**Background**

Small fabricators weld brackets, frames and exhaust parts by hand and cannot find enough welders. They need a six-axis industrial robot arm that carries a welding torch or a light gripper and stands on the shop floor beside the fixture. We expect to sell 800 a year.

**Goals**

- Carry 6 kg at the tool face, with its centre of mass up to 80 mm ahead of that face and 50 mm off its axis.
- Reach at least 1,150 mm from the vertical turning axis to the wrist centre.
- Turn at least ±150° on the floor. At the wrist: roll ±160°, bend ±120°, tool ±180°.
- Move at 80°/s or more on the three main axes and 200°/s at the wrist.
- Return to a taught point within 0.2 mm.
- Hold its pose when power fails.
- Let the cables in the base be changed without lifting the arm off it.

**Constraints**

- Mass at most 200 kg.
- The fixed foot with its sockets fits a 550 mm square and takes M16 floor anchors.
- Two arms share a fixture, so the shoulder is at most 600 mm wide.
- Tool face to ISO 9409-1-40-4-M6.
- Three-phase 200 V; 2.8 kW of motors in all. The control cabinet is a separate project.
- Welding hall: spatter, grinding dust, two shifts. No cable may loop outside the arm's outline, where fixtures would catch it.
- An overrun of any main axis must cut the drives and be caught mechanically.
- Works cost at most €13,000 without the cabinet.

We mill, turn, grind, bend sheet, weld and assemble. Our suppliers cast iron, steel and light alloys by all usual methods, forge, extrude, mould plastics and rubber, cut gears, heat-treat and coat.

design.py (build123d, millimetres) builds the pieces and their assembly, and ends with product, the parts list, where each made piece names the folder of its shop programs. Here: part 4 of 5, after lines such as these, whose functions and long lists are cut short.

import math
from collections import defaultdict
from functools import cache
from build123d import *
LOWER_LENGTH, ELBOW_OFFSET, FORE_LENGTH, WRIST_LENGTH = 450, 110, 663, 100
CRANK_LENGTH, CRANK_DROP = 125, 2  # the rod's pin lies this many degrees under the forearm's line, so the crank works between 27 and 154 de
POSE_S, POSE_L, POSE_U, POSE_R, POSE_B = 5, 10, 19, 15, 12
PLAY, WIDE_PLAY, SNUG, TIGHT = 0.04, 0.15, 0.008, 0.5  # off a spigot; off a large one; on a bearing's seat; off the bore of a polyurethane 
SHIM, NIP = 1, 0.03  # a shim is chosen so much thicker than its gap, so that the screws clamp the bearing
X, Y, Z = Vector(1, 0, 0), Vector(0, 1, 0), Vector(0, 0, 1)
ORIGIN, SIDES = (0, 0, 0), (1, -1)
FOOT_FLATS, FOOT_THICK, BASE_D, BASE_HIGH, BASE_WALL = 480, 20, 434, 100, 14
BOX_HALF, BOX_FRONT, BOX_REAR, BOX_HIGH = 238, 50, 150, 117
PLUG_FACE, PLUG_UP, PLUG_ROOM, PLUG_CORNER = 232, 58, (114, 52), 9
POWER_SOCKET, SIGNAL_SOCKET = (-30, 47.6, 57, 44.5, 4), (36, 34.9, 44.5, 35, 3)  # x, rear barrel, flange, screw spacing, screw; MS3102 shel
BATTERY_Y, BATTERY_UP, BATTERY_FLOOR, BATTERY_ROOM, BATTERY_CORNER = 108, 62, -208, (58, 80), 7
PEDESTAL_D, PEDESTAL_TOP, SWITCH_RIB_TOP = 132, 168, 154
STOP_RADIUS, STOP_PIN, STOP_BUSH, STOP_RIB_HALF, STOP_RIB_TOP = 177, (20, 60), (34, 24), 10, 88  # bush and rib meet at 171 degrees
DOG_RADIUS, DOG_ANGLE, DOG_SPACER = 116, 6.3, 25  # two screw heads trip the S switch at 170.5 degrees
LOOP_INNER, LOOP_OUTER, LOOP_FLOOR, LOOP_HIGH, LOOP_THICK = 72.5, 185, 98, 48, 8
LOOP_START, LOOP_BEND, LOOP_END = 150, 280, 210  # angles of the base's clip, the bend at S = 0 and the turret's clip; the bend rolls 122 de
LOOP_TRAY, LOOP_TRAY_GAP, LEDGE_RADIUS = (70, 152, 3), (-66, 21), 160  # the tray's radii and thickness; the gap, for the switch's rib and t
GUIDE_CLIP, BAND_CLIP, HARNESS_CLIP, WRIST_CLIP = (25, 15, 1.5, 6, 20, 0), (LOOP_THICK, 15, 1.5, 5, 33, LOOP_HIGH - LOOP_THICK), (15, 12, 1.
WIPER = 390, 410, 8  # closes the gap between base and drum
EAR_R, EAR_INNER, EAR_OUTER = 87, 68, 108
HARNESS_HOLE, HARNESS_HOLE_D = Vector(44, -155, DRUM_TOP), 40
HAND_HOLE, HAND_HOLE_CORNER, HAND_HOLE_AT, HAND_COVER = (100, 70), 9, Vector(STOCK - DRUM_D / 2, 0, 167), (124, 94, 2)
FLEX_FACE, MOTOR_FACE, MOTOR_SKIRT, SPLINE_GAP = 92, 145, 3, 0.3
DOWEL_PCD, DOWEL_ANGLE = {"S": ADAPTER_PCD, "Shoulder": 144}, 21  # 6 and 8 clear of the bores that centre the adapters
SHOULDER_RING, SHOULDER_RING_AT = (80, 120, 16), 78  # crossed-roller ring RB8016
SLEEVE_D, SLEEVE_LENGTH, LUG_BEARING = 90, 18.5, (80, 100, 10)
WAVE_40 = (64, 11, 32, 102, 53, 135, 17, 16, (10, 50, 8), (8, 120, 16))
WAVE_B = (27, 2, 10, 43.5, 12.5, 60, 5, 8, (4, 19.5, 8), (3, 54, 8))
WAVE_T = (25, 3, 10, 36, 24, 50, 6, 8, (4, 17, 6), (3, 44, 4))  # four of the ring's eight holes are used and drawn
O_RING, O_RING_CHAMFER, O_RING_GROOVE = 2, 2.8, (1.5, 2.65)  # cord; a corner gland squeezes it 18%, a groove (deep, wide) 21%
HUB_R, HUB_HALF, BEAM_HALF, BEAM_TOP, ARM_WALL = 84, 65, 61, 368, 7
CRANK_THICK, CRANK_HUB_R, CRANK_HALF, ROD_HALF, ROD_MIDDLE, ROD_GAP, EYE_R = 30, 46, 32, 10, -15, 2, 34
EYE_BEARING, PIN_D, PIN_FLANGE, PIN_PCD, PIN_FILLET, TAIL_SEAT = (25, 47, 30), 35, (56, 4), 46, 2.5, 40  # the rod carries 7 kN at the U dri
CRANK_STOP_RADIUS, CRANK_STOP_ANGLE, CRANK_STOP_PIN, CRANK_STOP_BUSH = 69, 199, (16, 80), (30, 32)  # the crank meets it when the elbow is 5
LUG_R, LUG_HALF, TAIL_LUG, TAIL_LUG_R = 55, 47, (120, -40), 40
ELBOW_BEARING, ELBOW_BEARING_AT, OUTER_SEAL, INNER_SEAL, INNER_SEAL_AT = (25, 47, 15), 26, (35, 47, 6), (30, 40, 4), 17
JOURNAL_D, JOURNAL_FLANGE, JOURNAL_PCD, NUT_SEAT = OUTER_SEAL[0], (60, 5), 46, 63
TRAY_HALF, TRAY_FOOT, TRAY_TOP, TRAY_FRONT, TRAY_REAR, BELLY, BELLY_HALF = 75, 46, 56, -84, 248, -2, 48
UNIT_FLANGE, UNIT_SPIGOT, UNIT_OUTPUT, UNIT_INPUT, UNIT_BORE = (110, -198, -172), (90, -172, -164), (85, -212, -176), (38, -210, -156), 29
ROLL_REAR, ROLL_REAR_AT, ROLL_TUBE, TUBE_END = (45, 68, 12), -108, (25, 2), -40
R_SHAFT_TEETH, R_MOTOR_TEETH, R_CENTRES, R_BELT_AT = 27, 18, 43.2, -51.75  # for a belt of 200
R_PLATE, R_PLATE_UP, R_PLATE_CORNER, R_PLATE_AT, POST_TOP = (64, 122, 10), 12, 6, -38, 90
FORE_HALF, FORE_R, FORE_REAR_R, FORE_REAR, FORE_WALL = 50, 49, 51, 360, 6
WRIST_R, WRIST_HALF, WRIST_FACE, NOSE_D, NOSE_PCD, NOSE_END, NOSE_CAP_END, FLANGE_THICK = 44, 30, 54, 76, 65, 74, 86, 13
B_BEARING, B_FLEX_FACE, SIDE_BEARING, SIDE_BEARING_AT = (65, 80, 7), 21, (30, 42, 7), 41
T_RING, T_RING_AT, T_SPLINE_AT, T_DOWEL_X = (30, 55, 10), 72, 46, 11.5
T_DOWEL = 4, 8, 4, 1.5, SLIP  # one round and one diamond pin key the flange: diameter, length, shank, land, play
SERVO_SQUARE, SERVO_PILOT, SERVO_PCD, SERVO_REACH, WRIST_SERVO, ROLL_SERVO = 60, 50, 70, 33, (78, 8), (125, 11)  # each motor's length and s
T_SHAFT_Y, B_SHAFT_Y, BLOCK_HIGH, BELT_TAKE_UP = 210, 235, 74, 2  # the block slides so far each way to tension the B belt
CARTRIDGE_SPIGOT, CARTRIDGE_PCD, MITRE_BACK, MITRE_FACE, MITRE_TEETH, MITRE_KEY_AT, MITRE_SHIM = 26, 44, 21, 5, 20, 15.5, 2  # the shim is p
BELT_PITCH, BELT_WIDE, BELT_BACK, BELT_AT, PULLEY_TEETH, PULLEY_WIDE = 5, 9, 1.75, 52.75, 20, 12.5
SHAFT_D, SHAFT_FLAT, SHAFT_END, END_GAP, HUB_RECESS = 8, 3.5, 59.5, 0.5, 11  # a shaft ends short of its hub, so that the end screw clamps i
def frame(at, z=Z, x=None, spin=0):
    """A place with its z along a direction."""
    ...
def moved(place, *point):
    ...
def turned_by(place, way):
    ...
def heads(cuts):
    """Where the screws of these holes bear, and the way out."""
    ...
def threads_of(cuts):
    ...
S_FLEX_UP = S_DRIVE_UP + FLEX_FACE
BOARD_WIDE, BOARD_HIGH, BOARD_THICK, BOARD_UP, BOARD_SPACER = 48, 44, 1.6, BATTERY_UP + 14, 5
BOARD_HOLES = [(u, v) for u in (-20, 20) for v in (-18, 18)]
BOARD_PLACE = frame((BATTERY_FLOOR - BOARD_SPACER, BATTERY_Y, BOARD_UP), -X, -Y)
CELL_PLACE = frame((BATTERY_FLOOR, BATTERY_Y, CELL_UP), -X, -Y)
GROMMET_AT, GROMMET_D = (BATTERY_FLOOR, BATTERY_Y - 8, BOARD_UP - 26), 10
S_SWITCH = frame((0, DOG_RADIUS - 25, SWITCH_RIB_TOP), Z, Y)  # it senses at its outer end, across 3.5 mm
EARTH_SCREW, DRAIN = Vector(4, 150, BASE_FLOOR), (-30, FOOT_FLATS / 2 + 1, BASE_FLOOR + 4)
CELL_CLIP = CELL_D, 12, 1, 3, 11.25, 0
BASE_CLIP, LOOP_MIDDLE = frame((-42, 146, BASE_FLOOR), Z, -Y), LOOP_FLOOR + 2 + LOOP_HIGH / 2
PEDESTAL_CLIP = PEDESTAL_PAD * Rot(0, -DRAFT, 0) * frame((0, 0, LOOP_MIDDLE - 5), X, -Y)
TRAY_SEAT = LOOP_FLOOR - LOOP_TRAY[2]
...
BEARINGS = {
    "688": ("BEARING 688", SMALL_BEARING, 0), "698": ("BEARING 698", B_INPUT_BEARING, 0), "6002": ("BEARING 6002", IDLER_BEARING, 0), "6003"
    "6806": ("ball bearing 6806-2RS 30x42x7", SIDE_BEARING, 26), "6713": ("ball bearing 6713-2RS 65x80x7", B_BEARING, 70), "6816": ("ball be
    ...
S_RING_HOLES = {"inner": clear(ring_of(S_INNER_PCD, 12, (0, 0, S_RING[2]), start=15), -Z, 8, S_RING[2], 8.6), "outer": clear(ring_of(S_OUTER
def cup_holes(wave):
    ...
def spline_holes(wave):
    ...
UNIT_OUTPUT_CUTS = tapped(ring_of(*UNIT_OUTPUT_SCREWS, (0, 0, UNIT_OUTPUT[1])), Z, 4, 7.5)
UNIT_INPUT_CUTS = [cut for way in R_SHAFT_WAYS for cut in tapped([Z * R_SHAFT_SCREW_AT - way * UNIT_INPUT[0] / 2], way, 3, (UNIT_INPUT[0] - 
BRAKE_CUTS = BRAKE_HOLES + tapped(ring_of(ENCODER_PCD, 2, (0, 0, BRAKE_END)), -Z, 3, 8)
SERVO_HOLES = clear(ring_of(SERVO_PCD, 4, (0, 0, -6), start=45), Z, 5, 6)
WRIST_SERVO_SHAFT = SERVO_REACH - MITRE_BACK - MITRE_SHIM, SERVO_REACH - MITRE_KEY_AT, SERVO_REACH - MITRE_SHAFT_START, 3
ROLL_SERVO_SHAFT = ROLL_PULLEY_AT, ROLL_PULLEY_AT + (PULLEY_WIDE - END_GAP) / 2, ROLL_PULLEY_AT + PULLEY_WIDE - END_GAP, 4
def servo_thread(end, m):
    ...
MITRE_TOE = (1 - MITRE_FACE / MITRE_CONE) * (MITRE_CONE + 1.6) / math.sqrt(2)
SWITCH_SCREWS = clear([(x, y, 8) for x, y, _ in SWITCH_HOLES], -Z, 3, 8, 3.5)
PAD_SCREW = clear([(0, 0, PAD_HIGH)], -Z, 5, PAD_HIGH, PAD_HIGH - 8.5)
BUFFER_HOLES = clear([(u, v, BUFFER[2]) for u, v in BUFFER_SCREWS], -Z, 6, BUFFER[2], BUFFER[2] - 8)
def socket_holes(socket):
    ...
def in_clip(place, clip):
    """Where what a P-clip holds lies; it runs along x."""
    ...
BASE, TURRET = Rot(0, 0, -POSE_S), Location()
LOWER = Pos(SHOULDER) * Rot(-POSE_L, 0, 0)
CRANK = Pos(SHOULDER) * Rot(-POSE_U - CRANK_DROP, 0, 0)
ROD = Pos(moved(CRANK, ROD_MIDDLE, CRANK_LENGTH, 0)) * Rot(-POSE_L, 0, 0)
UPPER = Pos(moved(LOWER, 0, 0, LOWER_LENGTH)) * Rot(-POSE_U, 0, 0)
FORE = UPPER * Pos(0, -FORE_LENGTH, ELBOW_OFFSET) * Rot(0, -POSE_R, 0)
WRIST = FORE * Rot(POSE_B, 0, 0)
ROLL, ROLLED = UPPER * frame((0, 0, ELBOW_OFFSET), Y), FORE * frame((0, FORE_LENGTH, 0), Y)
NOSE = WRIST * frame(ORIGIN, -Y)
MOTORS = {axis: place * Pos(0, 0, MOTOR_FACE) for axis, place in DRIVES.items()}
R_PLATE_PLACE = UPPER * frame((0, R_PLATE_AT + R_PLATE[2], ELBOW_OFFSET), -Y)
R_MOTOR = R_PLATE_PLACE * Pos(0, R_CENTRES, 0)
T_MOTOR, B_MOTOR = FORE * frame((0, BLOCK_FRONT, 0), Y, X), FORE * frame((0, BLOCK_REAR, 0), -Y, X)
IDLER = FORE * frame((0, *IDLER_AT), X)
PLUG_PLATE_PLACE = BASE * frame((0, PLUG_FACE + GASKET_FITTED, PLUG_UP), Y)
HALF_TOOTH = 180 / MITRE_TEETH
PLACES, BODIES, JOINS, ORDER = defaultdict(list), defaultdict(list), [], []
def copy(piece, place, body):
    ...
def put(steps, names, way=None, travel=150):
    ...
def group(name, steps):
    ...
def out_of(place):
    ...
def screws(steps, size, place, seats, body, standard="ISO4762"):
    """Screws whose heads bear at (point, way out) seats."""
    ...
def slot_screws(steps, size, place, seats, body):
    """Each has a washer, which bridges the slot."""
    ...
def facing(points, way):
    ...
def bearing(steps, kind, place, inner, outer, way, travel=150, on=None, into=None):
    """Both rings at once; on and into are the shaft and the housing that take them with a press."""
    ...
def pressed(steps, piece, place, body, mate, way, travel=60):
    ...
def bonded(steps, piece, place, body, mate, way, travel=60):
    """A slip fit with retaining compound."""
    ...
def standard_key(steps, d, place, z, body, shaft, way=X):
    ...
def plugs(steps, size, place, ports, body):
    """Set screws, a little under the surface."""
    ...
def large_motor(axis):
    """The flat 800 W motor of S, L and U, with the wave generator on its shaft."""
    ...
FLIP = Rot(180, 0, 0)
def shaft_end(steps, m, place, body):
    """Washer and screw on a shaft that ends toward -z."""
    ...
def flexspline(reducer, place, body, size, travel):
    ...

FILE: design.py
def close_drive(axis, reducer, o_ring, size):
    """The adapter stays on the turret with the circular spline, which is meshed with the round flexspline first; the motor's wave generator is eased in last, with the brake released."""
    at, steps, out = DRIVES[axis], [], out_of(DRIVES[axis])
    adapter = put(steps, copy(reducer + " adapter", at, "turret"))
    put(steps, copy(f"O-ring {o_ring}", at * Pos(0, 0, sum(adapter_groove(0)[1:]) / 2), "turret"), -out, 20)
    for point in adapter_dowels(reducer, Location(), EAR_OUTER):  # relieved along the radius, so that the spigot centres the adapter
        pressed(steps, "Diamond pin 8x18", at * frame(point, -Z, spin=-DOWEL_ANGLE), "turret", adapter, -out, 20)
    put(ORDER, group(axis + " adapter", steps), out, 260)
    screws(ORDER, size, at, heads(ADAPTER_SCREW_HOLES), "turret")
    wave = at * Pos(0, 0, FLEX_FACE)
    put(ORDER, copy(reducer + " circular spline", wave, "turret"), out, 260)
    screws(ORDER, "M8x30", wave, heads(spline_holes(WAVE_40)), "turret")
    put(ORDER, copy("O-ring 135", at * Pos(0, 0, ADAPTER_TOP - 0.4 * O_RING), "turret"), out, 260)
    put(ORDER, large_motor(axis), out, 260)
    screws(ORDER, "M8x70", MOTORS[axis], heads(BELL_BOLTS), "turret")


def p_clip(steps, piece, clip, place, body, size, travel):
    put(steps, copy(piece, place, body), out_of(place), travel)
    screws(steps, size, place, heads(clip_screw(clip)), body)


def clip_by_hand(piece, clip, place, body, size, away):
    """Closed round the harness through the drum's hand hole; away leads clear of its seat."""
    steps, hand = [], HAND_HOLE_AT + X * 45
    p_clip(steps, piece, clip, place, body, size, 0)
    for step, middle, lift in zip(steps, (moved(place, 0, -7, clip[0] / 2), under_clip(place, clip)), (out_of(place) * 15, out_of(place) * (clip[0] + 15))):
        ORDER.append({"put": step["put"], "path": [list(move) for move in (lift, away, hand - middle - lift - away, X * -80)]})


def earth_lug(steps, place, body, size, travel):
    put(steps, copy("Earth lug", place, body), out_of(place), travel)
    screws(steps, size, place, [(Z, Z)], body)


def switch(steps, place, body):
    put(steps, copy("Overtravel switch", place, body), out_of(place), 20)
    screws(steps, "M3x10", place, heads(SWITCH_SCREWS), body)


def stop_pad(steps, place, body):
    put(steps, copy("Stop pad", place, body), out_of(place), 20)
    screws(steps, "M5x16", place, heads(PAD_SCREW), body)


def fit_base():
    put(ORDER, copy("Base", BASE, "base"))
    switch(ORDER, BASE * S_SWITCH, "base")
    earth_lug(ORDER, BASE * frame(EARTH_SCREW, Z, Y), "base", "M5x10", 120)
    p_clip(ORDER, "Guide clip", GUIDE_CLIP, BASE * BASE_CLIP, "base", "M6x12", 120)
    put(ORDER, copy("Loop tray", BASE * Pos(0, 0, TRAY_SEAT), "base"), Z, 110)
    screws(ORDER, "M5x12", BASE * Pos(0, 0, LOOP_TRAY[2]), facing(TRAY_SCREWS, Z), "base", "ISO7380")
    pressed(ORDER, "Wiper", BASE * Pos(0, 0, BASE_HIGH - WIPER[2]), "base", "Base-1", Z, 110)
    rear, far, board = turned_by(BASE, Y), turned_by(BASE, -X), BASE * BOARD_PLACE
    put(ORDER, copy("Connector gasket", PLUG_PLATE_PLACE * Pos(0, 0, -GASKET_FITTED), "base"), rear, 40)
    put(ORDER, copy("Connector plate", PLUG_PLATE_PLACE, "base"), rear, 40)
    screws(ORDER, "M5x12", PLUG_PLATE_PLACE, facing([(u, v, PLUG_PLATE[2]) for u, v, _ in PLUG_GASKET_HOLES], Z), "base")
    for piece, socket in zip(("Power socket", "Signal socket"), SOCKETS):
        place = PLUG_PLATE_PLACE * Pos(socket[0], 0, PLUG_PLATE[2])
        put(ORDER, copy(piece, place, "base"), rear, 40)
        screws(ORDER, f"M{socket[4]}x6", place, heads(socket_holes(socket)), "base")
    pressed(ORDER, "Grommet", BASE * frame(GROMMET_AT, X), "base", "Base-1", far, 50)
    put(ORDER, [copy("Board spacer", board * Pos(u, v, -BOARD_SPACER), "base") for u, v in BOARD_HOLES], far, 50)
    put(ORDER, copy("Battery board", board, "base"), far, 50)
    screws(ORDER, "M3x12", board, facing([(u, v, BOARD_THICK) for u, v in BOARD_HOLES], Z), "base")
    steps = []
    clip = put(steps, copy("Battery clip", BASE * CELL_PLACE, "base"))
    JOINS.append([clip, put(steps, copy("Battery", in_clip(BASE * CELL_PLACE, CELL_CLIP) * frame(ORIGIN, X), "base"), rear, 40), "clamp"])
    put(ORDER, group("battery", steps), far, 50)
    screws(ORDER, "M3x6", BASE * CELL_PLACE, heads(clip_screw(CELL_CLIP)), "base")
    mouth = BASE * frame((-BOX_HALF, BATTERY_Y, BATTERY_UP), -X)
    put(ORDER, copy("Battery gasket", mouth, "base"), far, 30)
    put(ORDER, copy("Battery cover", mouth * Pos(0, 0, GASKET_FITTED), "base"), far, 30)
    screws(ORDER, "M4x10", mouth, facing([(u, v, GASKET_FITTED + BATTERY_COVER[2]) for u, v, _ in BATTERY_COVER_HOLES], Z), "base", "ISO7380")
    screws(ORDER, "M10x10", BASE, facing([SPARE_PORT - PORT_WAY * 2], PORT_WAY), "base", "ISO4026")


def fit_turret():
    steps = []
    put(steps, copy("Turret", TURRET, "turret"))
    put(steps, copy("S plate", TURRET, "turret"), -Z)
    screws(steps, "M8x25", TURRET, heads(S_PLATE_BOLTS), "turret")
    rings = [copy("Bearing RU148 inner", BASE * Pos(0, 0, PEDESTAL_TOP), "base"), copy("Bearing RU148 outer", Pos(0, 0, PEDESTAL_TOP), "turret")]
    put(steps, rings, -Z)
    screws(steps, "M8x25", Pos(0, 0, PEDESTAL_TOP), heads(S_RING_HOLES["outer"]), "turret")
    stop = Pos(STOP_SEAT - Z * STOP_BUSH[1])
    pin = pressed(steps, "Dowel 20x60", stop, "turret", "Turret-1", -Z, 70)
    pressed(steps, "Stop buffer", stop, "turret", pin, -Z, 40)
    put(steps, [copy("Dog spacer", Pos(dog - Z * DOG_SPACER), "turret") for dog in DOGS], -Z, 100)
    screws(steps, "M8x35", TURRET, facing([dog - Z * DOG_SPACER for dog in DOGS], -Z), "turret")
    for hole in DECK_HOLES:
        pressed(steps, "Deck grommet", Pos(hole - Z * 11.5), "turret", "Turret-1", Z, 20)
    pressed(steps, "Drum grommet", Pos(HARNESS_HOLE - Z * 9), "turret", "Turret-1", Z, 20)
    put(steps, copy("Front buffer", BUFFER_PLACE, "turret"), out_of(BUFFER_PLACE), 60)
    screws(steps, "M6x20", BUFFER_PLACE, heads(BUFFER_HOLES), "turret")
    for pad in BACK_PADS:
        stop_pad(steps, pad, "turret")
    p_clip(steps, "Harness clip", HARNESS_CLIP, TOWER_CLIP, "turret", "M5x10", 40)
    earth_lug(steps, TURRET_EARTH, "turret", "M5x10", 40)
    screws(steps, "M8x12", TURRET, facing([DRUM_PLUG], Z), "turret")
    for side, boss, tie, plug in zip(SIDES, LIFT_BOSSES, TIE_SCREWS, SIDE_PLUGS):
        screws(steps, "M8x8", TURRET, facing([plug], X * side), "turret", "ISO4026")
        screws(steps, "M10x12", TURRET, facing([boss], X * side), "turret", "ISO7380")
        screws(steps, "M6x8", TURRET, facing([tie], X * side), "turret", "ISO7380")
    put(ORDER, group("turret", steps), Z, 120)
    screws(ORDER, "M8x30", BASE * Pos(0, 0, PEDESTAL_TOP), heads(S_RING_HOLES["inner"]), "base")
    clip_by_hand("Band clip", BAND_CLIP, BASE * PEDESTAL_CLIP, "base", "M5x10", out_of(BASE * PEDESTAL_CLIP) * 65)
    clip_by_hand("Band clip", BAND_CLIP, DRUM_CLIP, "turret", "M5x12", out_of(DRUM_CLIP) * 10)
    clip_by_hand("Guide clip", GUIDE_CLIP, TURRET_CLIP, "turret", "M6x12", turned_by(TURRET_CLIP, Y) * 18)
    mouth = frame(HAND_HOLE_AT, -X)
    put(ORDER, copy("Drum gasket", mouth, "turret"), -X, 30)
    put(ORDER, copy("Drum cover", mouth * Pos(0, 0, GASKET_FITTED), "turret"), -X, 30)
    screws(ORDER, "M4x10", mouth, facing([(u, v, GASKET_FITTED + HAND_COVER[2]) for u, v, _ in HAND_COVER_HOLES], Z), "turret", "ISO7380")
    flexspline("S", BASE * Pos(0, 0, S_FLEX_UP), "base", "M10x35", 450)
    close_drive("S", "S", 131, "M6x30")


def rod_pin(steps, piece, long, place, body, mate):
    """With its collar, through the crank or the tail lug from the near side, and into the eye."""
    pin_steps = []
    JOINS.append([put(pin_steps, copy(piece, place, body)), mate, "press"])
    put(pin_steps, copy("Pin collar", place, body), -out_of(place), 40)
    put(steps, group(piece.lower(), pin_steps), out_of(place), 80)
    screws(steps, "M5x16", place, heads(pin_holes(long)), body, "ISO7380")
    shaft_end(steps, 8, place * Pos(0, 0, EYE_SHOULDER - EYE_BEARING[2]), body)


def fit_lower_arm():
    rod_steps, steps = [], []
    link = put(rod_steps, copy("Link rod", ROD, "rod"))
    for eye, body in zip(ROD_EYES, ("crank", "upper arm")):
        bearing(rod_steps, "NNF5005", ROD * frame((EYE_FAR, 0, eye), X), body, "rod", -X, 40, into=link)
    put(rod_steps, copy("Crank", CRANK, "crank"), X, 20)
    rod_pin(rod_steps, "Rod pin", CRANK_THICK, CRANK * frame((0, CRANK_LENGTH, 0), X), "crank", "Crank-1")
    arm = put(steps, copy("Lower arm", LOWER, "lower arm"))
    switch(steps, LOWER * ROD_SWITCH, "lower arm")
    put(steps, copy("Harness clip", LOWER * HUB_CLIP, "lower arm"), X, 30)
    screws(steps, "M5x12", LOWER * HUB_CLIP, facing([under_clip(Location(), HARNESS_CLIP)], -Z), "lower arm")
    p_clip(steps, "Harness clip", HARNESS_CLIP, LOWER * WEB_CLIPS[0], "lower arm", "M5x8", 120)
    p_clip(steps, "Wrist clip", WRIST_CLIP, LOWER * WEB_CLIPS[1], "lower arm", "M5x8", 120)
    JOINS.append([put(steps, copy("Edge guard", LOWER * Pos(0, WEB_Y - GUARD_GRIP / 2, BEAM_TOP), "lower arm"), out_of(LOWER), 20), arm, "clamp"])
    earth_lug(steps, LOWER * frame(ARM_EARTH_SCREW, Y, -Z), "lower arm", "M5x8", 120)
    stop = LOWER * frame(CRANK_STOP, X)
    bush = put(steps, copy("Crank buffer", stop * Pos(0, 0, (CRANK_THICK - CRANK_STOP_BUSH[1]) / 2), "lower arm"), turned_by(LOWER, -Z), 50)
    JOINS.append([bush, pressed(steps, "Dowel 16x80", stop * Pos(0, 0, HUB_HALF - 5 - CRANK_STOP_PIN[1]), "lower arm", arm, X, 100), "press"])
    for side, plug, pad in zip(SIDES, FORK_PLUGS, STOP_PADS):
        screws(steps, "M8x8", LOWER, facing([plug], X * side), "lower arm", "ISO4026")
        stop_pad(steps, LOWER * pad, "lower arm")
    put(steps, group("linkage", rod_steps), turned_by(LOWER, Y), 200)
    put(steps, copy("Hub sleeve", DRIVES["U"] * Pos(0, 0, CRANK_THICK), "crank"), X, 60)
    bearing(steps, "6816", DRIVES["U"] * Pos(0, 0, CRANK_THICK + SLEEVE_LENGTH), "crank", "lower arm", X, 40, into=arm)
    put(ORDER, group("lower arm", steps), Z, 300)
    put(ORDER, copy("L switch", frame((-HUB_HALF - L_SWITCH_GAP, L_SWITCH.Y, L_SWITCH.Z), -X), "turret"), -X, 60)
    for axis, link, body, size in (("L", LOWER * frame(ORIGIN, -X), "lower arm", "M10x70"), ("U", CRANK * frame(ORIGIN, X), "crank", "M10x100")):
        at = DRIVES[axis]
        out = out_of(at)
        pressed(ORDER, "Seal 90", at * Pos(0, 0, SHOULDER_RING_AT - 7), "turret", "Turret-1", out)
        put(ORDER, copy("Hub sleeve", link * Pos(0, 0, LINK_FACE), body), out, 70)
        put(ORDER, copy("Shim 80", link * Pos(0, 0, SHOULDER_RING_AT - SHIM), body), out, 50)
        bearing(ORDER, "RB8016", at * Pos(0, 0, SHOULDER_RING_AT), body, "turret", out, 50)
        put(ORDER, copy(axis + " hub", link, body), out, 100)
        flexspline("Shoulder", link * Pos(0, 0, FLEX_FACE), body, size, 40)
        put(ORDER, copy("Shim 110", at * Pos(0, 0, RING_FACE), "turret"), out, 70)
        close_drive(axis, "Shoulder", 116, "M6x35")


def roll_unit():
    """The reducer is the last stage of R, and its crossed-roller bearing carries the forearm."""
    steps, rear = [], out_of(ROLL)
    put(steps, [copy("R unit case", ROLL, "upper arm"), copy("R unit output", ROLLED, "forearm"), copy("R unit input", ROLL, "R input")])
    PULLEYS["R input"] = put(steps, copy("Roll shaft", ROLL, "R input"), rear, 20)
    for hole in R_SHAFT_HOLES:
        screws(steps, "M3x8", ROLL, heads([hole]), "R input")
    bearing(steps, "6909", ROLL * Pos(0, 0, ROLL_REAR_AT), "R input", "upper arm", rear, 80, on=PULLEYS["R input"])
    return group("roll unit", steps)


def roll_motor():
    steps, ahead = [], out_of(R_MOTOR)
    _, shaft = put(steps, [copy("Roll motor", R_MOTOR, "upper arm"), copy("Roll motor rotor", R_MOTOR, "R rotor")])
    standard_key(steps, ROLL_SERVO[1], R_MOTOR, ROLL_SERVO_SHAFT[1], "R rotor", shaft)
    PULLEYS["R rotor"] = put(steps, copy("Roll pulley", R_MOTOR * Pos(0, 0, ROLL_PULLEY_AT), "R rotor"), ahead, 30)
    shaft_end(steps, 4, R_MOTOR * Pos(0, 0, ROLL_PULLEY_AT + PULLEY_WIDE) * FLIP, "R rotor")
    motor_plate = put(steps, copy("Roll motor plate", R_PLATE_PLACE, "upper arm"), ahead, 40)
    screws(steps, "M5x16", R_MOTOR, heads(SERVO_HOLES), "upper arm")
    pressed(steps, "Plate bush", R_PLATE_PLACE, "upper arm", motor_plate, -ahead, 20)
    return group("roll motor", steps)


def elbow_housing():
    steps, ahead = [], -out_of(ROLL)
    housing = put(steps, copy("Elbow housing", UPPER, "upper arm"))
    bonded(steps, "Slot seal", UPPER * Pos(0, 0, TRAY_TOP - SLOT_SEAL[2]), "upper arm", housing, out_of(UPPER), 150)
    plugs(steps, "M5x5", UPPER, ELBOW_PORTS, "upper arm")
    p_clip(steps, "Wrist clip", WRIST_CLIP, UPPER * ELBOW_CLIP, "upper arm", "M5x8", 15)
    screws(steps, "M5x6", UPPER, [(NECK_PLUG, NECK_PLUG_WAY)], "upper arm", "ISO7380")
    for side in SIDES:
        pressed(steps, "Seal 30", UPPER * frame(X * side * INNER_SEAL_AT, X * side), "upper arm", housing, X * side)
    put(steps, copy("Cone spacer", UPPER * frame(X * -CONE_SPACER_LONG / 2, X), "lower arm"), X, 100)
    for side in SIDES:
        at = UPPER * frame(ORIGIN, X * side)
        put(steps, copy("Cone shim", at * Pos(0, 0, ELBOW_BEARING_AT - SHIM), "lower arm"), X * side, 40)
        bearing(steps, "32005", at * Pos(0, 0, ELBOW_BEARING_AT), "lower arm", "upper arm", X * side, 40, into=housing)
        put(steps, copy("Shim 25", at * Pos(0, 0, JOURNAL_SHOULDER - SHIM), "lower arm"), X * side, 40)
        pressed(steps, "Seal 35", at * Pos(0, 0, LUG_HALF - OUTER_SEAL[2]), "upper arm", housing, X * side)
    put(steps, roll_unit(), ahead, 170)
    JOINS.append(["Bearing 6909 outer-1", housing, "glue"])  # it slides in with the shaft, and retaining compound holds it where it comes to lie
    put(steps, copy("Roll retainer", ROLL, "upper arm"), ahead, 20)
    screws(steps, "M4x40", ROLL, heads(RETAINER_CUTS), "upper arm")
    collar_steps = []
    collar = put(collar_steps, copy("Roll collar", ROLLED, "forearm"))
    bonded(collar_steps, "Roll tube", ROLLED, "forearm", collar, -ahead, 40)
    pressed(collar_steps, "Tube bush", ROLLED * Pos(0, 0, TUBE_FACE), "forearm", "Roll tube-1", ahead, 50)
    put(steps, group("roll collar", collar_steps), ahead, 190)
    screws(steps, "M4x20", ROLLED, heads(COLLAR_HOLES), "forearm")
    put(steps, roll_motor(), out_of(UPPER), 130)
    slot_screws(steps, "M5x20", R_PLATE_PLACE, facing([(x, up, 0) for x, up in R_PLATE_SCREWS], -Z), "upper arm")
    belt(steps, "R", R_PLATE_PLACE * Pos(0, 0, R_PLATE_AT + R_PLATE[2] - R_BELT_AT - BELT_WIDE), "upper arm")
    return steps


def mitre(steps, at, body, shaft):
    """Keyed, and clamped against its shim."""
    put(steps, copy("Shim 8", at * Pos(0, 0, MITRE_BACK), body), -out_of(at), 30)
    standard_key(steps, SHAFT_D, at, MITRE_KEY_AT, body, shaft)
    put(steps, copy("Mitre gear", at, body), -out_of(at), 30)
    shaft_end(steps, 3, at * Pos(0, 0, MITRE_TOE), body)


def pulley(steps, at, body):
    """Keyed, and clamped with its spacer against the outer bearing."""
    piece, place, face = ("Pulley", at * Pos(0, 0, RIM_IN), RIM_IN) if "cross" in body else ("Wrist pulley", at * Pos(0, 0, RIM_OUT) * FLIP, RIM_OUT - PULLEY_WIDE)
    spacer, long = ("Spacer 8", T_SPACER) if body == "T wrist shaft" else ("Shim 8", MITRE_SHIM)
    put(steps, copy(spacer, at * Pos(0, 0, face - long), body), out_of(at), 30)
    standard_key(steps, SHAFT_D, at, PULLEY_KEY_AT, body, on_body("B input shaft" if body == "B input" else "Cross shaft", body), Z)
    PULLEYS[body] = put(steps, copy(piece, place, body), out_of(at), 30)
    shaft_end(steps, 3, at * Pos(0, 0, HUB_END) * FLIP, body)


def belt(steps, axis, place, body):
    """Endless: it goes on with its second pulley while the take-up is slack"""
    steps.append({"put": [copy(axis + " belt", place, body)], "in_place": "wound"})

def shaft_in(holder, place, fixed, shaft, at, body, bearings, kind="688", seal=SMALL_SEAL):
    """Each bearing is pressed by the ring that is tight, and then the shaft slides into its holder from the inner end."""
    steps, shaft_steps, inward, (first, second) = [], [], -out_of(at), bearings
    holder, shaft = put(steps, copy(holder, place, fixed)), put(shaft_steps, copy(shaft, at, body))
    bearing(steps, kind, at * Pos(0, 0, second), body, fixed, inward, 35, into=holder)
    pressed(steps, f"Seal {seal[0]}", at * Pos(0, 0, second) * FLIP, fixed, holder, inward, 30)
    bearing(shaft_steps, kind, at * Pos(0, 0, first), body, fixed, inward, 30, on=shaft)
    put(steps, group(body, shaft_steps), inward, 60)
    return steps, holder, shaft


def cartridge(place, at, fixed, body):
    steps, holder, shaft = shaft_in("Cartridge", place, fixed, "Cross shaft", at, body, CROSS_BEARINGS)
    mitre(steps, at, body, shaft)
    put(WRIST_UNIT, group(body + " cartridge", steps), out_of(at), 70)
    screws(WRIST_UNIT, "M4x12", place, heads(CARTRIDGE_CUTS), fixed)
    return holder


def wrist():
    steps, ahead, far = [], out_of(NOSE), turned_by(WRIST, -X)
    body = put(steps, copy("Wrist body", WRIST, "wrist"))
    screws(steps, "M8x8", WRIST, facing([WRIST_PLUG], -Z), "wrist", "ISO4026")
    plugs(steps, "M5x5", WRIST, WRIST_OUTLET + B_PORTS, "wrist")
    bearing(steps, "6713", WRIST * frame((B_BEARING[2] - WRIST_HALF, 0, 0), -X), "forearm", "wrist", far, 30, into=body)
    cup = NOSE * Pos(0, 0, T_FLEX_FACE) * FLIP
    input_steps, _, shaft = shaft_in("T carrier", NOSE, "wrist", "T input shaft", NOSE, "T input", T_BEARINGS)
    mitre(input_steps, NOSE, "T input", shaft)
    bonded(input_steps, "T wave generator", cup, "T input", shaft, ahead, 20)
    shaft_end(input_steps, 3, NOSE * Pos(0, 0, T_SHAFT_END + END_GAP) * FLIP, "T input")
    put(steps, group("T carrier", input_steps), ahead, 70)
    put(steps, copy("T circular spline", cup, "wrist"), ahead, 20)
    screws(steps, "M3x16", cup, heads(spline_holes(WAVE_T)), "wrist")
    put(steps, copy("Wrist nose", NOSE, "wrist"), ahead, 20)
    plugs(steps, "M5x5", NOSE, NOSE_PORTS, "wrist")
    output = []
    hub = put(output, copy("T hub", NOSE, "flange"))
    put(output, copy("T flexspline", cup, "flange"), -ahead, 20)
    screws(output, "M4x8", cup, heads(cup_holes(WAVE_T)), "flange")
    bearing(output, "RB3010", NOSE * Pos(0, 0, T_RING_AT), "flange", "wrist", ahead, 20)
    pressed(output, "Dowel 4x8", NOSE * Pos(T_DOWELS[0]) * Pos(0, 0, -T_DOWEL[2]), "flange", hub, ahead, 20)
    pressed(output, "Diamond pin 4x8", NOSE * frame(T_DOWELS[1], Z, Y), "flange", hub, ahead, 20)  # relieved toward the round one
    put(steps, group("T output", output), ahead, 40)
    put(steps, copy("Nose cap", NOSE, "wrist"), ahead, 20)
    screws(steps, "M4x35", NOSE, heads(NOSE_CAP_CUTS), "wrist")
    put(steps, copy("Tool flange", NOSE, "flange"), ahead, 20)
    screws(steps, "M6x20", NOSE, [((0, 0, TOOL_SCREW_AT), Z)], "flange")
    return group("wrist", steps)


def motor_block():
    steps = []
    put(steps, copy("Motor block", FORE, "forearm"))
    plugs(steps, "M6x6", FORE, BLOCK_PORTS, "forearm")
    for axis, place in (("T", T_MOTOR), ("B", B_MOTOR)):
        motor_steps, at = [], place * Rot(0, 0, 0 if axis == "T" else 180)
        _, shaft = put(motor_steps, [copy("Wrist motor", place, "forearm"), copy("Wrist motor rotor", at, axis + " rotor")])
        mitre(motor_steps, at * Pos(0, 0, SERVO_REACH) * FLIP, axis + " rotor", shaft)
        put(steps, group(axis + " motor", motor_steps), -out_of(place), 40)
        screws(steps, "M5x16", place, heads(SERVO_HOLES), "forearm")
    return group("motor block", steps)


WRIST_UNIT, PULLEYS = [], {}


def forearm():
    steps, near, ahead = WRIST_UNIT, turned_by(FORE, X), turned_by(FORE, -Y)
    put(steps, copy("Forearm", FORE, "forearm"))
    put(steps, wrist(), ahead, 140)
    bend, side = FORE * frame(ORIGIN, -X), FORE * frame(ORIGIN, X)
    cup = WRIST * frame((-B_FLEX_FACE, 0, 0), -X)
    put(steps, copy("B flexspline", cup, "wrist"), -near, 50)
    screws(steps, "M4x8", cup, heads(cup_holes(WAVE_B)), "wrist")
    cup = bend * Pos(0, 0, B_FLEX_FACE)
    carrier_steps = []
    JOINS.append(["Bearing 6713 inner-1", put(carrier_steps, copy("B carrier", bend, "forearm")), "glue"])  # a slip fit with retaining compound, so that no force goes through the balls
    put(carrier_steps, copy("B circular spline", cup, "forearm"), near, 20)
    screws(carrier_steps, "M3x10", cup, heads(spline_holes(WAVE_B)), "forearm")
    put(steps, group("B carrier", carrier_steps), -near, 50)
    screws(steps, "M3x12", bend, heads(CHEEK_HOLES), "forearm")
    input_steps, _, shaft = shaft_in("B input housing", bend, "forearm", "B input shaft", bend, "B input", B_BEARINGS, "698", B_INPUT_SEAL)
    bonded(input_steps, "B wave generator", cup, "B input", shaft, near, 20)
    shaft_end(input_steps, 3, bend * Pos(0, 0, B_SHAFT_START - END_GAP), "B input")
    put(steps, group("B input housing", input_steps), -near, 50)
    screws(steps, "M3x8", bend, heads(B_HOUSING_CUTS), "forearm")
    shafts = {"T wrist shaft": WRIST * frame(ORIGIN, X, spin=180 + HALF_TOOTH), "T cross shaft": FORE * frame((0, T_SHAFT_Y, 0), X, spin=180 + HALF_TOOTH), "B cross shaft": FORE * frame((0, B_SHAFT_Y, 0), -X, spin=HALF_TOOTH), "B input": bend}
    trunnion = cartridge(WRIST * frame(ORIGIN, X), shafts["T wrist shaft"], "wrist", "T wrist shaft")
    bearing(steps, "6806", side * Pos(0, 0, SIDE_BEARING_AT), "wrist", "forearm", near, 40, on=trunnion)
    put(steps, copy("Side bearing cap", side, "forearm"), near, 40)
    screws(steps, "M3x12", side, heads(CHEEK_HOLES), "forearm")
    put(steps, motor_block(), near, 110)
    slot_screws(steps, "M5x16", FORE, facing([(WEB_FACE, y, z) for y, z in BLOCK_SCREWS], -X), "forearm")
    cartridge(FORE * frame((0, T_SHAFT_Y, 0), X), shafts["T cross shaft"], "forearm", "T cross shaft")
    cartridge(FORE * frame((0, B_SHAFT_Y, 0), -X), shafts["B cross shaft"], "forearm", "B cross shaft")
    p_clip(steps, "Wrist clip", WRIST_CLIP, FORE * FORE_CLIP, "forearm", "M5x10", 30)
    for body, at in shafts.items():
        pulley(steps, at, body)
    idler_steps = []
    eccentric = put(idler_steps, copy("Idler eccentric", IDLER, "forearm"))
    ring, PULLEYS["T idler"] = bearing(idler_steps, "6002", IDLER * Pos(0, 0, BELT_AT), "forearm", "T idler", near, 20)
    JOINS.append([ring, eccentric, "glue"])
    put(steps, group("idler", idler_steps), near, 20)
    screws(steps, "M4x20", IDLER, heads(IDLER_HOLE), "forearm", "ISO7380")
    for axis, at in (("T", side), ("B", bend)):
        belt(steps, axis, at * Pos(0, 0, BELT_AT), "forearm")
    return group("forearm", steps)


def fit_upper_arm():
    steps, up = elbow_housing(), out_of(UPPER)
    put(steps, forearm(), -out_of(ROLL), 20)
    for way in (X, Z, -X, -Z):  # each pair is laid in from its face of the forearm
        pair = [copy("Cap screw M5x25", FORE * frame(hole["at"] - Y * ROOT_THICK, -Y), "forearm") for hole in ROOT_HOLES if (hole["at"] - ROOT_FACE).dot(way) > FORE_HALF]
        steps.append({"put": pair, "path": [list(turned_by(FORE, move)) for move in (Y * -27, way * 40)]})
    for side in SIDES:
        rim = FORE * frame(X * side * FORE_HALF, X * side)
        cover = rim * Pos(0, 0, CAP_GASKET_FITTED)
        put(steps, copy("Cover gasket", rim, "forearm"), out_of(rim), 30)
        put(steps, copy("Side cover", cover, "forearm"), out_of(cover), 30)
        screws(steps, "M4x14", cover, heads(COVER_HOLES), "forearm")
    put(steps, copy("Hood", UPPER, "upper arm"), up, 150)
    screws(steps, "M5x16", UPPER, heads(HOOD_SCREW_HOLES), "upper arm")
    put(ORDER, group("upper arm", steps), up, 200)
    cheeks = [LOWER * frame((0, 0, LOWER_LENGTH), X * side) for side in SIDES]
    for at in cheeks:
        put(ORDER, copy("Elbow journal", at, "lower arm"), out_of(at), 60)
        screws(ORDER, "M5x16", at, heads(JOURNAL_HOLES), "lower arm", "ISO7380")
    put(ORDER, copy("Tie rod", at * Pos(0, 0, 75), "lower arm"), -X, 170)
    for at in cheeks:
        put(ORDER, copy("Tie nut", at * Pos(0, 0, NUT_SEAT), "lower arm"), out_of(at), 30)
        put(ORDER, copy("Elbow cap", at, "lower arm"), out_of(at), 20)
        screws(ORDER, "M3x6", at, [(CAP_SET_SCREW + X * (6 - WIDE_PLAY / 2), X)], "lower arm", "ISO4026")
    rod_pin(ORDER, "Tail pin", TAIL_SEAT, UPPER * frame((0, *TAIL_PIN), X), "upper arm", "Elbow housing-1")


# ================================================================ the product
DARK, PALE = "#4d4d58 paint", "#b4b2b8 paint"
IRON, DUCTILE, CAST, ALU, STEEL, ALLOY = "cast iron", "ductile iron", "aluminium A356", "aluminium 6061-T6", "steel C45", "alloy steel 42CrMo4"
MADE = {
    "Base": (IRON, DARK), "Turret": (IRON, DARK), "S plate": (STEEL, "blackened steel"), "Connector plate": ("steel DC01", DARK), "Battery cover": ("steel DC01", DARK), "Battery gasket": ("rubber NBR", "black rubber"), "Battery board": ("FR4", "green plastic"), "Connector gasket": ("rubber NBR", "black rubber"),
    "S adapter": (ALU, DARK), "Shoulder adapter": (ALU, DARK), "Motor housing": (ALU, DARK), "End bell": (ALU, DARK), "Motor cap": (ALU, DARK), "Cap gasket": ("rubber NBR", "black rubber"), "Motor shaft": (ALLOY, "steel"), "L hub": (STEEL, "steel"), "U hub": (STEEL, "steel"), "Hub sleeve": (STEEL, "steel"),
    "Lower arm": (CAST, PALE), "Crank": (DUCTILE, PALE), "Link rod": (CAST, PALE), "Rod pin": (ALLOY, PALE), "Elbow journal": (ALLOY, "steel"), "Cone spacer": (STEEL, "steel"), "Elbow cap": (ALU, PALE),
    "Elbow housing": (CAST, PALE), "Hood": (CAST, PALE), "Roll retainer": (ALU, PALE), "Roll tube": (ALU, "aluminium"), "Roll collar": (ALU, PALE), "Roll shaft": (ALU, "aluminium"), "Roll pulley": (ALU, "aluminium"), "Roll motor plate": (ALU, "aluminium"),
    "Forearm": (CAST, PALE), "Side cover": (CAST, PALE), "Motor block": (ALU, "aluminium"), "Cartridge": (STEEL, "steel"), "Cross shaft": (ALLOY, "steel"), "B input shaft": (ALLOY, "steel"), "T input shaft": (ALLOY, "steel"), "Pulley": (ALU, "aluminium"),
    "Idler eccentric": (STEEL, "steel"), "B carrier": (STEEL, "steel"), "B input housing": (STEEL, "steel"), "Side bearing cap": (ALU, "aluminium"), "T carrier": (STEEL, "steel"), "Wrist body": (CAST, PALE), "Wrist nose": (ALU, PALE), "Nose cap": (ALU, PALE), "T hub": (ALLOY, "steel"), "Tool flange": (STEEL, "blackened steel"),
    "Wrist pulley": (ALU, "aluminium"), "Clamp ring": (STEEL, "steel"), "Tail pin": (ALLOY, PALE), "Pin collar": (STEEL, "steel"), "Loop tray": ("steel DC01", "zinc steel"), "Drum cover": ("steel DC01", DARK), "Drum gasket": ("rubber NBR", "black rubber"),
    "Cover gasket": ("rubber NBR", "black rubber"), "Slot seal": ("rubber NBR", "black rubber"),
}
PAINTED_OVER = "Set screw M5x5", "Button screw M5x16"  # the arm's grease plugs and the pins' screws
# Reducers: size, ratio, and grams of flexspline, circular spline and wave generator
REDUCERS = {"S": ("CSG-40-120", 120, 330, 920, 450), "Shoulder": ("CSG-40-160", 160, 330, 920, 450), "B": ("CSD-17-80", 80, 20, 45, 35), "T": ("CSG-14-50", 50, 20, 40, 30)}
UNIT_RATIO = 51  # a 50:1 unit whose circular spline is the output


def bought(name, finish, grams, material="steel", threads=None):
    return {"bought": name, "finish": finish, "material": material, "grams": grams} | ({"threads": threads} if threads else {})


def piece_list():
    pieces = {name: {"folder": name.lower().replace(" ", "_"), "material": material, "finish": finish} for name, (material, finish) in MADE.items()}
    for kind, (name, _, grams) in BEARINGS.items():
        for ring, share in (("inner", 0.42), ("outer", 0.58)):
            pieces[f"Bearing {kind} {ring}"] = bought(name, "steel", round(grams * share)) if grams else {"bought": name}
    for axis, (name, ratio, *grams) in REDUCERS.items():
        for part, weight in zip(("flexspline", "circular spline", "wave generator"), grams):
            pieces[f"{axis} {part}"] = bought(f"strain wave reducer set {name}, {ratio}:1", "steel", weight)
    unit = "strain wave reducer unit SHG-25-50-2UH, hollow, sealed, with crossed roller output bearing"
    pieces |= {"R unit case": bought(unit, "steel", 940), "R unit output": bought(unit, "steel", 1000, threads=threads_of(UNIT_OUTPUT_CUTS)), "R unit input": bought(unit, "steel", 160, threads=threads_of(UNIT_INPUT_CUTS))}
    for bore, outside, width, grams in ((*SMALL_SEAL, 1), (*B_INPUT_SEAL, 1), (20, 30, 4, 4), (*INNER_SEAL, 5), (*OUTER_SEAL, 9), (SLEEVE_D, 110, 6, 35)):
        pieces[f"Seal {bore}"] = bought(f"radial shaft seal {bore}x{outside}x{width} NBR", "black rubber", grams, "rubber NBR")
    for bore, outside, grams in ((25, 35, 4), (28, 35, 3), (80, 90, 10), (110, 120, 14)):
        pieces[f"Shim {bore}"] = bought(f"laminated shim ring {bore}x{outside}x{SHIM}, peeled to suit", "steel", grams)
    for piece in PLACES:
        for kind, standard in (("Cap screw ", "ISO4762 "), ("Button screw ", "ISO7380 "), ("Set screw ", "ISO4026 "), ("Dowel ", "ISO2338 ")):
            if piece.startswith(kind):
                pieces[piece] = {"bought": piece.replace(kind, standard), "finish": PALE if piece in PAINTED_OVER else "blackened steel"}
    frameless, brake, encoder = "frameless AC servo motor 115 x 26, 200 V 800 W, 3.8 N m", "spring-applied holding brake 24 V 10 W, 4 N m", "absolute encoder kit 17 bit, 5 V, battery-backed"
    roll, small = "AC servo motor 60 mm, 200 V 200 W, 0.64 N m, keyed shaft, with 24 V brake and absolute encoder", "flat AC servo motor 60 mm, 200 V 100 W, 0.32 N m, keyed shaft with oil seal, 24 V brake and absolute encoder"
    return pieces | {
        "Stator": bought(frameless, "copper", 1050), "Rotor": bought(frameless, "steel", 420), "Brake": bought(brake, "blackened steel", 300, threads=threads_of(BRAKE_CUTS)), "Brake hub": bought(brake, "steel", 35),
        "Encoder": bought(encoder, "black plastic", 50, "PBT"), "Encoder hub": bought(encoder, "aluminium", 5, "aluminium"), "Motor plug": bought("keyed motor connector, 4 + 8 poles, 250 V 15 A, IP65", "black plastic", 45, "PA6"),
        "Roll motor": bought(roll, "black paint", 1300, "aluminium"), "Roll motor rotor": bought(roll, "steel", 300, threads=threads_of(servo_thread(*ROLL_SERVO_SHAFT[2:]))),
        "Wrist motor": bought(small, "black paint", 720, "aluminium"), "Wrist motor rotor": bought(small, "steel", 180, threads=threads_of(servo_thread(*WRIST_SERVO_SHAFT[2:]))),
        "Wave spring": bought("wave spring washer 26 x 31.5 x 0.3 for bearing preload, free height 3, 90 N at 1.5", "steel", 0.6, "spring steel") | {"flexible": True},
        "Circlip 12": bought("circlip DIN 471 12x1", "blackened steel", 0.5, "spring steel") | {"flexible": True},
        "Circlip 17": bought("circlip DIN 471 17x1", "blackened steel", 1, "spring steel") | {"flexible": True}, "Lead sleeve": bought("glass-silicone insulating sleeve 3.2 x 4 x 26, 4 kV", "white rubber", 0.2, "silicone"),
        "Cone shim": bought("laminated shim ring {}x{}x{}, peeled to suit".format(*CONE_SHIM), "steel", 1.7),
        "Shim 8": bought(f"laminated shim ring 8x{SHIM_D}x{MITRE_SHIM}, peeled to suit", "steel", 0.6), "Spacer 8": bought(f"steel spacer 8 x {SHIM_D} x {T_SPACER:g}", "steel", 0.9),
        "Mitre gear": bought(f"stock mitre gear, module 1, {MITRE_TEETH} teeth, bore 8 H7 with keyway 2, hardened", "steel", 16),
        "T belt": bought("toothed belt HTD 525-5M-9", "black rubber", 18, "rubber"), "B belt": bought("toothed belt HTD 570-5M-9", "black rubber", 20, "rubber"), "R belt": bought("toothed belt HTD 200-5M-9", "black rubber", 7, "rubber"),
        "Wiper": bought("wiper seal 390x410x8 NBR", "black rubber", 70, "rubber NBR"),
        "Key 2x8": bought("parallel key DIN 6885 A 2x2x8", "steel", 0.2), "Key 4x10": bought("parallel key DIN 6885 A 4x4x10", "steel", 1), "Key 4x14": bought("parallel key DIN 6885 A 4x4x14", "steel", 2), "Key 5x16": bought("parallel key DIN 6885 A 5x5x16", "steel", 3),
        "End washer M3": bought("shaft end washer 3.2 x 10 x 1, hardened", "zinc steel", 0.6), "End washer M4": bought("shaft end washer 4.3 x 15 x 1, hardened", "zinc steel", 1.3),
        "End washer M6": bought("large washer ISO 7093 M6", "zinc steel", 3), "End washer M8": bought("shaft end washer 8.4 x 30 x 2, hardened", "zinc steel", 10), "Tie rod": {"bought": "ROD M10x150"}, "Tie nut": {"bought": "ISO7040 M10"}, "Washer M5": {"bought": "ISO7089 M5"},
        "Diamond pin 8x18": bought("diamond locating pin 8 x 18, shank p6, head f7, hardened", "steel", 6), "Diamond pin 4x8": bought("diamond locating pin 4 x 8, shank p6, head g6, hardened", "steel", 0.7),
        "Dog spacer": bought("steel spacer 8.4 x 16 x 25", "zinc steel", 29), "Earth lug": bought("ring terminal M5 for 2.5 mm2, with toothed washer", "brass", 2, "brass"),
        "O-ring 135": {"bought": "ORING 135x2"}, "O-ring 131": {"bought": "ORING 131x2"}, "O-ring 116": {"bought": "ORING 116x2"}, "Deck grommet": bought("cable bush 20 x 13 x 10", "black rubber", 2, "rubber EPDM"), "Drum grommet": bought("sealing cable bush 40 x 23 x 10", "black rubber", 10, "rubber EPDM"),
        "L switch": bought("inductive proximity switch M8 x 1, 24 V, normally closed, range 2 mm on all metals", "steel", 15, threads=[{"male": True, "d": 8, "pitch": 1, "from": [0, 0, 0], "to": [0, 0, L_SWITCH_LONG]}]),
        "Stop buffer": bought("polyurethane bush 19.5 x 34 x 24, 95 Shore A", "black plastic", 17, "TPU"), "Crank buffer": bought("polyurethane bush 15.5 x 30 x 32, 95 Shore A", "grey plastic", 19, "TPU"),
        "Front buffer": bought("polyurethane stop pad 62 x 32 x 24 with steel inserts", "white plastic", 60, "TPU"), "Board spacer": bought("nylon spacer 3.2 x 6 x 5", "white plastic", 0.2, "PA6"),
        "Power socket": bought("round panel socket MS3102 shell 32, keyed, 500 V, 10 poles of 23 A and 20 of 13 A", "aluminium", 120, "aluminium"),
        "Signal socket": bought("screened round panel socket MS3102 shell 24, keyed, 24 poles", "aluminium", 60, "aluminium"),
        "Guide clip": bought("rubber-lined P-clip 25", "black rubber", 14), "Harness clip": bought("rubber-lined P-clip 15", "black rubber", 10),
        "Wrist clip": bought("rubber-lined P-clip 13", "black rubber", 8), "Band clip": bought("rubber-lined clip for flat cable 8 x 48", "black rubber", 20),
        "Plate bush": bought("nylon cable bush 23 x 17 x 10 with rounded mouth", "white plastic", 3, "PA6"), "Tube bush": bought("nylon cable bush 21 x 15 x 10 with rounded mouth", "white plastic", 2, "PA6"),
        "Edge guard": bought("clip-on nylon edge guard for a 9 mm edge, 32 long", "black plastic", 2, "PA6"),
        "Overtravel switch": bought("flat inductive proximity switch, end-sensing, 24 V, normally closed, range 6 mm on all metals", "black plastic", 8, "PBT"),
        "Battery": bought("lithium battery unit ER6V 3.6 V 2000 mAh, with leads and plug", "blue plastic", 20, "PVC"), "Battery clip": bought("nylon P-clip 14.5", "white plastic", 1, "PA6"),
        "Grommet": bought("sealing grommet 10 x 8 for a 2 mm cable", "black rubber", 1, "rubber EPDM"), "Stop pad": bought("polyurethane stop pad 22 x 20 x 28 with steel insert", "white plastic", 14, "TPU"),
    }


def hinge(name, on, moves, place, way=Z, span=None, z=0):
    return {"name": name, "type": "hinge", "on": on, "moves": moves, "at": list(moved(place, 0, 0, z)), "axis": list(turned_by(place, way))} | ({"range": span} if span else {})


def joint_list():
    near, far = FORE * frame(ORIGIN, X), FORE * frame(ORIGIN, -X)
    return [
        hinge("S", "base", "turret", TURRET, Z, [-170 - POSE_S, 170 - POSE_S], PEDESTAL_TOP + 12),
        hinge("L", "turret", "lower arm", LOWER, X, [POSE_L - 90, POSE_L + 150]),
        # U is the forearm's angle to the floor, and its 270 degrees are reached together with L: the controller keeps the elbow
        # between 74 down and 53 up from the pose (switches trip at 76 and 54, buffers are met at 77 and 55), so the wrist centre reaches 1308
        hinge("U", "turret", "crank", CRANK, -X, [-165 - POSE_U, 105 - POSE_U]),
        hinge("elbow", "lower arm", "upper arm", UPPER, -X),
        hinge("rod", "crank", "rod", ROD, X),
        hinge("R", "upper arm", "forearm", ROLL, -Z, [-180 - POSE_R, 180 - POSE_R], UNIT_FLANGE[1]),
        hinge("B", "forearm", "wrist", FORE, X, [-135 - POSE_B, 135 - POSE_B]),
        hinge("T", "wrist", "flange", NOSE, Z, [-200, 200], T_RING_AT),
        *(hinge(axis + " rotor", "turret", axis + " rotor", at, z=ROTOR_AT) for axis, at in MOTORS.items()),
        hinge("R input", "upper arm", "R input", ROLL, -Z, z=ROLL_REAR_AT),
        hinge("R rotor", "upper arm", "R rotor", R_MOTOR),
        hinge("B input", "forearm", "B input", far, z=B_BEARINGS[0]),
        hinge("B cross shaft", "forearm", "B cross shaft", Pos(moved(FORE, 0, B_SHAFT_Y, 0) - FORE.position) * far, z=WRIST_HALF),
        hinge("B rotor", "forearm", "B rotor", B_MOTOR, -Z),
        hinge("T input", "wrist", "T input", NOSE, z=WRIST_HALF),
        hinge("T wrist shaft", "wrist", "T wrist shaft", near, z=WRIST_HALF),
        hinge("T cross shaft", "forearm", "T cross shaft", Pos(moved(FORE, 0, T_SHAFT_Y, 0) - FORE.position) * near, z=WRIST_HALF),
        hinge("T idler", "forearm", "T idler", IDLER, z=BELT_AT),
        hinge("T rotor", "forearm", "T rotor", T_MOTOR, -Z),
    ]


def on_body(piece, body):
    return next(name for name in BODIES[body] if name.rpartition("-")[0] == piece)


def couple_list():
    def unit(rotor, joint, reducer, output, sign):
        return {"follows": rotor, "drive": joint, "ratio": sign * REDUCERS[reducer][1], "between": [on_body(reducer + " wave generator", rotor), on_body(reducer + " flexspline", output)], "unit": True}

    def mitres(follows, drive):
        return {"follows": follows, "drive": drive, "ratio": -1, "between": [on_body("Mitre gear", follows), on_body("Mitre gear", drive)]}

    def belted(follows, drive, axis):
        return {"follows": follows, "drive": drive, "between": [PULLEYS[follows], PULLEYS[drive]], "belt": axis + " belt-1"}

    return [
        unit("S rotor", "S", "S", "base", 1), unit("L rotor", "L", "Shoulder", "lower arm", 1), unit("U rotor", "U", "Shoulder", "crank", 1),
        {"follows": "R input", "drive": "R", "ratio": UNIT_RATIO, "between": ["R unit input-1", "R unit output-1"], "unit": True}, belted("R rotor", "R input", "R"),
        unit("B input", "B", "B", "wrist", 1), belted("B cross shaft", "B input", "B"), mitres("B rotor", "B cross shaft"),
        # Bending the wrist also turns the T train by as much, which the controller takes out; the couples leave this out
        unit("T input", "T", "T", "flange", -1), mitres("T wrist shaft", "T input"), belted("T cross shaft", "T wrist shaft", "T"), mitres("T rotor", "T cross shaft"),
        belted("T idler", "T wrist shaft", "T") | {"crossed": True},
    ]


def drive(joint, fixed, moving, rated, peak, speed, **more):
    return {"joint": joint, "by": [fixed, on_body(moving, joint + " rotor")], "rated": rated, "peak": peak, "speed": speed, "brake": True} | more


# ================================================================ cables
def spot(body, place, point, way):
    return body, moved(place, *point), turned_by(place, Vector(way).normalized())


def laid(body, place, corners, radius):
    """A run along straight legs, with a bend of this radius at each corner."""
    corners = [Vector(p) for p in corners]
    ways = [(b - a).normalized() for a, b in zip(corners, corners[1:])]
    run = [(corners[0], ways[0])]
    for corner, before, after in zip(corners[1:], ways, ways[1:]):
        back = max(radius * math.tan(math.radians(before.get_angle(after)) / 2), 3)
        run += [(corner - before * back, before), (corner + after * back, after)]
    run.append((corners[-1], ways[-1]))
    return [spot(body, place, point, way) for k, (point, way) in enumerate(run) if k == 0 or (point - run[k - 1][0]).length > 1]


def through_clip(body, place, clip, way=1):
    return [spot(body, in_clip(place, clip), (way * s * clip[1] / 2, 0, 0), X * way) for s in (-1, 1)]


def strand(run, side):
    """One cable of a round bundle that follows this run; it starts so far to one side."""
    own, before = [], run[0][2]
    for body, point, way in run:
        side, before = side - (before + way) * (side.dot(way) / (1 + before.dot(way))), way
        own.append((body, point + side, way))
    return own


# Each cable of the harness: diameter; its place in the round bundle, down and to the left; its place in the flat band, to the left and up
HARNESS = {
    "B": (6, 7.8, 0, 0, -21), "rod switch": (3, 7.3, 5.1, 1.6, -16.5), "arm earth": (3, 7.3, -5.1, -1.6, -16.5), "R": (6, 2.6, 3, 0, -12), "T": (6, 2.6, -3, 0, -6),
    "S": (8, -3.2, 6.8, 0, 1), "U": (8, -3.2, -6.8, 0, 9), "L switch": (3, -9.6, 5.2, 1.6, 14.5), "turret earth": (3, -9.6, -5.2, -1.6, 14.5), "L": (8, -7.5, 0, 0, 20),
}
SOCKET_BACK, FIXED_BEND, WRIST_BUNDLE = PLUG_FACE + GASKET_FITTED + PLUG_PLATE[2] - 14, 3.1, 4.3  # a fixed bend's radius in diameters; the middle of the wrist's five cables
RISER = Pos(HARNESS_HOLE) * Rot(0, 0, -16)


def round_the_pedestal(name):
    """From its socket over the floor, up through the tray's gap, and through the loop of S to the drum's clip."""
    d, down, left, lane, high = HARNESS[name]
    start = Vector((SIGNAL_SOCKET if "switch" in name else POWER_SOCKET)[0] + left, SOCKET_BACK, PLUG_UP - 8 - down)
    floor, band = moved(in_clip(BASE_CLIP, GUIDE_CLIP), 0, left, -down), in_clip(PEDESTAL_CLIP, BAND_CLIP) * Pos(0, -high, -lane)
    run = laid("base", BASE, [start, start - Y * 31, floor + Y * 24, floor - Y * (34 + 0.7 * down), moved(band, 44 + 0.7 * high, 0, 0), moved(band, -BAND_CLIP[1] / 2, 0, 0)], 8 * FIXED_BEND)
    inner, outer, z = LOOP_INNER - lane, LOOP_OUTER + lane, LOOP_MIDDLE + high
    bend = LOOP_BEND + POSE_S * LOOP_OUTER / (LOOP_INNER + LOOP_OUTER)
    run += [spot("base", BASE * Rot(0, 0, angle), (inner, 0, z), Y) for angle in (LOOP_START + 40, LOOP_START + 85, bend)]
    run += [spot("base", BASE * Rot(0, 0, bend), ((inner + outer) / 2, (outer - inner) / 2, z), X)]
    return run + [spot("turret", Rot(0, 0, angle), (outer, 0, z), -Y) for angle in (bend - POSE_S, LOOP_END + 25)]


def from_the_drum(name, *corners):
    """Out of the drum's clip and on by these corners."""
    _, _, _, lane, high = HARNESS[name]
    band = in_clip(DRUM_CLIP, BAND_CLIP) * Pos(0, -high, -lane)
    return round_the_pedestal(name) + laid("turret", TURRET, [moved(band, BAND_CLIP[1] / 2, 0, 0), moved(band, 0.3 * high - 48, 0, 0), *corners], 8 * FIXED_BEND)


def under_the_plate(name, *corners):
    """Back through the clip on the S plate."""
    _, down, left, _, high = HARNESS[name]
    clip = in_clip(TURRET_CLIP, GUIDE_CLIP) * Pos(0, -left, down)
    return from_the_drum(name, moved(Rot(0, 0, LOOP_END - 16), 128 - left, -left, 156 + high), moved(clip, -26, 0, 0), moved(clip, 22, 0, 0), *corners)


def up_the_riser(name):
    _, down, left, _, _ = HARNESS[name]
    return under_the_plate(name, moved(RISER, down, left, -49 - down), moved(RISER, down, left, 0))


def up_the_far_tower(name, x, y):
    side = Vector(x, y, 0)
    return from_the_drum(name, side + (-137, -60, 194 + x), side + (-120, -92, 236), DECK_HOLES[1] + side - Z * 60, DECK_HOLES[1] + side)


def to_lower_arm(name):
    """Over the tower's clip, down in the hanging loop of L, and up round the hub's drum to the web. The loop is 510 long, and its bend stays above radius 49."""
    _, down, left, _, _ = HARNESS[name]
    foot, clip, hub, web = moved(RISER, WRIST_BUNDLE, 0, 0), in_clip(TOWER_CLIP, HARNESS_CLIP).position, in_clip(HUB_CLIP, HARNESS_CLIP).position, in_clip(WEB_CLIPS[0], HARNESS_CLIP).position
    run = laid("turret", TURRET, [foot, foot + Z * 20, clip + (0, -44, -110), clip + (0, -44, 28), clip + Z * 28, clip - Z * 6], 22)
    run += [spot("turret", TURRET, *at) for at in (((60, -116, 322), -Z), ((31, -136, 249), (-7, -4.5, -5.5)), ((-30, -174, 251), (-7, -4, 6)), ((-60, -188, 322), (0, 0.5, 10)))]
    run += laid("lower arm", LOWER, [hub - Z * 6, hub + Z * 24, web - Z * 33, web + Z * 6], 45)
    return up_the_riser(name) + strand(run, turned_by(RISER, (down - WRIST_BUNDLE, left, 0)))[1:]


def to_elbow(name, x, y):
    """From the web's upper clip, in front of the pivot, to the elbow's clip. The span is 299 long, and its bend stays above radius 44."""
    bow = [spot("lower arm", LOWER, (HARNESS_LANE, y, z), way) for y, z, way in ((-12, 289, (0, 2, 5)), (-8.5, 348, (0, -2, 5)))]
    bow += [spot("upper arm", UPPER, (HARNESS_LANE, y, z), way) for y, z, way in ((-39, -37, (0, -1, 5)), (-24, 20, (0, 3, 4)))]
    run = through_clip("lower arm", LOWER * WEB_CLIPS[1], WRIST_CLIP, -1) + bow + through_clip("upper arm", UPPER * ELBOW_CLIP, WRIST_CLIP)
    return to_lower_arm(name) + strand(run, turned_by(LOWER, (x, y, 0)))
